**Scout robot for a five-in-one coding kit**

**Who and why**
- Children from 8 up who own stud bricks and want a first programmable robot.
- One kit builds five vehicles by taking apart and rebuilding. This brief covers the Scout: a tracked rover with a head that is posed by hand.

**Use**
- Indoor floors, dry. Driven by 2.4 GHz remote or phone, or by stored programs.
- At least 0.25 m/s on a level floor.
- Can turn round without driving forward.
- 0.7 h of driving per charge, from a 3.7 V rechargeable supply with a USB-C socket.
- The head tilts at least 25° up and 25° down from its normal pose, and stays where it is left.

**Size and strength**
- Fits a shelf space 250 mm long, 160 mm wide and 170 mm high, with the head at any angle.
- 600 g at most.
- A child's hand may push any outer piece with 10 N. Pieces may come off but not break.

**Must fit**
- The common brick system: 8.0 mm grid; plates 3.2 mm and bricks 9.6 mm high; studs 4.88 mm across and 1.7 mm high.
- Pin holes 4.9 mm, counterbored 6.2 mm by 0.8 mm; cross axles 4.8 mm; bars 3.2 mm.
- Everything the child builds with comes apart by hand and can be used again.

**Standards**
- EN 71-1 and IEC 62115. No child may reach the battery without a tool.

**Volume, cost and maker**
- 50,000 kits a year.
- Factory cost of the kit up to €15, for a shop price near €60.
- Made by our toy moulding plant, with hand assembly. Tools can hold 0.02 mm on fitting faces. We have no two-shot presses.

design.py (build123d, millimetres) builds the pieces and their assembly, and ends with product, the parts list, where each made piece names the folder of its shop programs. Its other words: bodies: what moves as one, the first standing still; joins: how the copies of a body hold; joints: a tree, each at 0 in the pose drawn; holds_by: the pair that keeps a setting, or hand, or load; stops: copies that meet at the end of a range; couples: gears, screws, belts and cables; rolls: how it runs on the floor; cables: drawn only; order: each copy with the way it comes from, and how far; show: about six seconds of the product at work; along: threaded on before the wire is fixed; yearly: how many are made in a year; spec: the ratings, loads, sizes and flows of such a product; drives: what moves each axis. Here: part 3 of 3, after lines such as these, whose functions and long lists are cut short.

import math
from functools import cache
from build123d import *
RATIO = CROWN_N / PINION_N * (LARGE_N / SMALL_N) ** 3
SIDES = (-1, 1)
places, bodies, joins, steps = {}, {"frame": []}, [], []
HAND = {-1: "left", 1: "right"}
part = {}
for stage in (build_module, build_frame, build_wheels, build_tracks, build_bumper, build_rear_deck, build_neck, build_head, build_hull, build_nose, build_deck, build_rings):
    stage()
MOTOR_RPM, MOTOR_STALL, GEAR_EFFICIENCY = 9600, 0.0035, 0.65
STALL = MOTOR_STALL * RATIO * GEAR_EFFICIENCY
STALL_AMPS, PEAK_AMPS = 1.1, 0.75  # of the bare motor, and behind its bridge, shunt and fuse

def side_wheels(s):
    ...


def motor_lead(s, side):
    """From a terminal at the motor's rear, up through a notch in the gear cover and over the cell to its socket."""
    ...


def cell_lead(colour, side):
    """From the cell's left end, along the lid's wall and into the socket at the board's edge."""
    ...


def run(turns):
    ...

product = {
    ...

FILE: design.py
    "drives": [{"joint": f"{HAND[s]} drive", "by": [part["motor", s], part["rotor", s]], "rated": round(0.3 * STALL, 3), "peak": round(STALL * PEAK_AMPS / STALL_AMPS, 3), "speed": round(6 * MOTOR_RPM / RATIO), "brake": False} for s in SIDES],
    # It runs on its front rings, and on the long tracks that the drive sprockets lay; it steers by their difference in speed, about the front axles
    "rolls": {"along": [-1, 0, 0], "wheels": [wheel for s in SIDES for wheel in side_wheels(s)], "driven_by": "left drive"},
    # Supply: the cell gives 3.7 V, 2.2 A at most, through a resettable fuse (holds 1.1 A) and the switch's MOSFET to the motor rail; both motors and the controller take 1.65 A at most.
    # Controller rail: a regulator makes 3.3 V, 15 mA for the radio controller, which works down to 1.7 V; at worst the motor rail falls to 2.8 V. The switch cuts both rails.
    # Each motor hangs on one half of the twin bridge (DRV8833), which chops at 0.8 A, by a resettable fuse of its own (holds 0.5 A), two leads and a keyed plug; the controller reads each shunt and stops a stalled motor.
    # Charging: USB-C gives 5 V, 0.25 A to the charger; a red lamp is lit until the cell is full, whether the switch is on or off. The controller senses the 5 V and keeps the bridge asleep while the lead is in.
    # The motors' leads end in PicoBlade plugs and the cell's in a JST PHR-2, which are not drawn; the leads are drawn to each socket's mouth
    "cables": [*[motor_lead(s, side) for s in SIDES for side in SIDES], cell_lead("red", -1), cell_lead("black", 1)],
    "order": steps,
    "show": [
        {"move": run(1), "seconds": 1.5},
        {"move": {"neck": -25}, "seconds": 0.8},
        {"move": {"neck": 25}, "seconds": 1},
        {"move": {"neck": 0}, "seconds": 0.7},
        {"move": run(0), "seconds": 1.5},
    ],
    "spec": {"grams": 530, "size": [222, 140, 148], "volts": 3.7, "run_hours": 0.7},
}
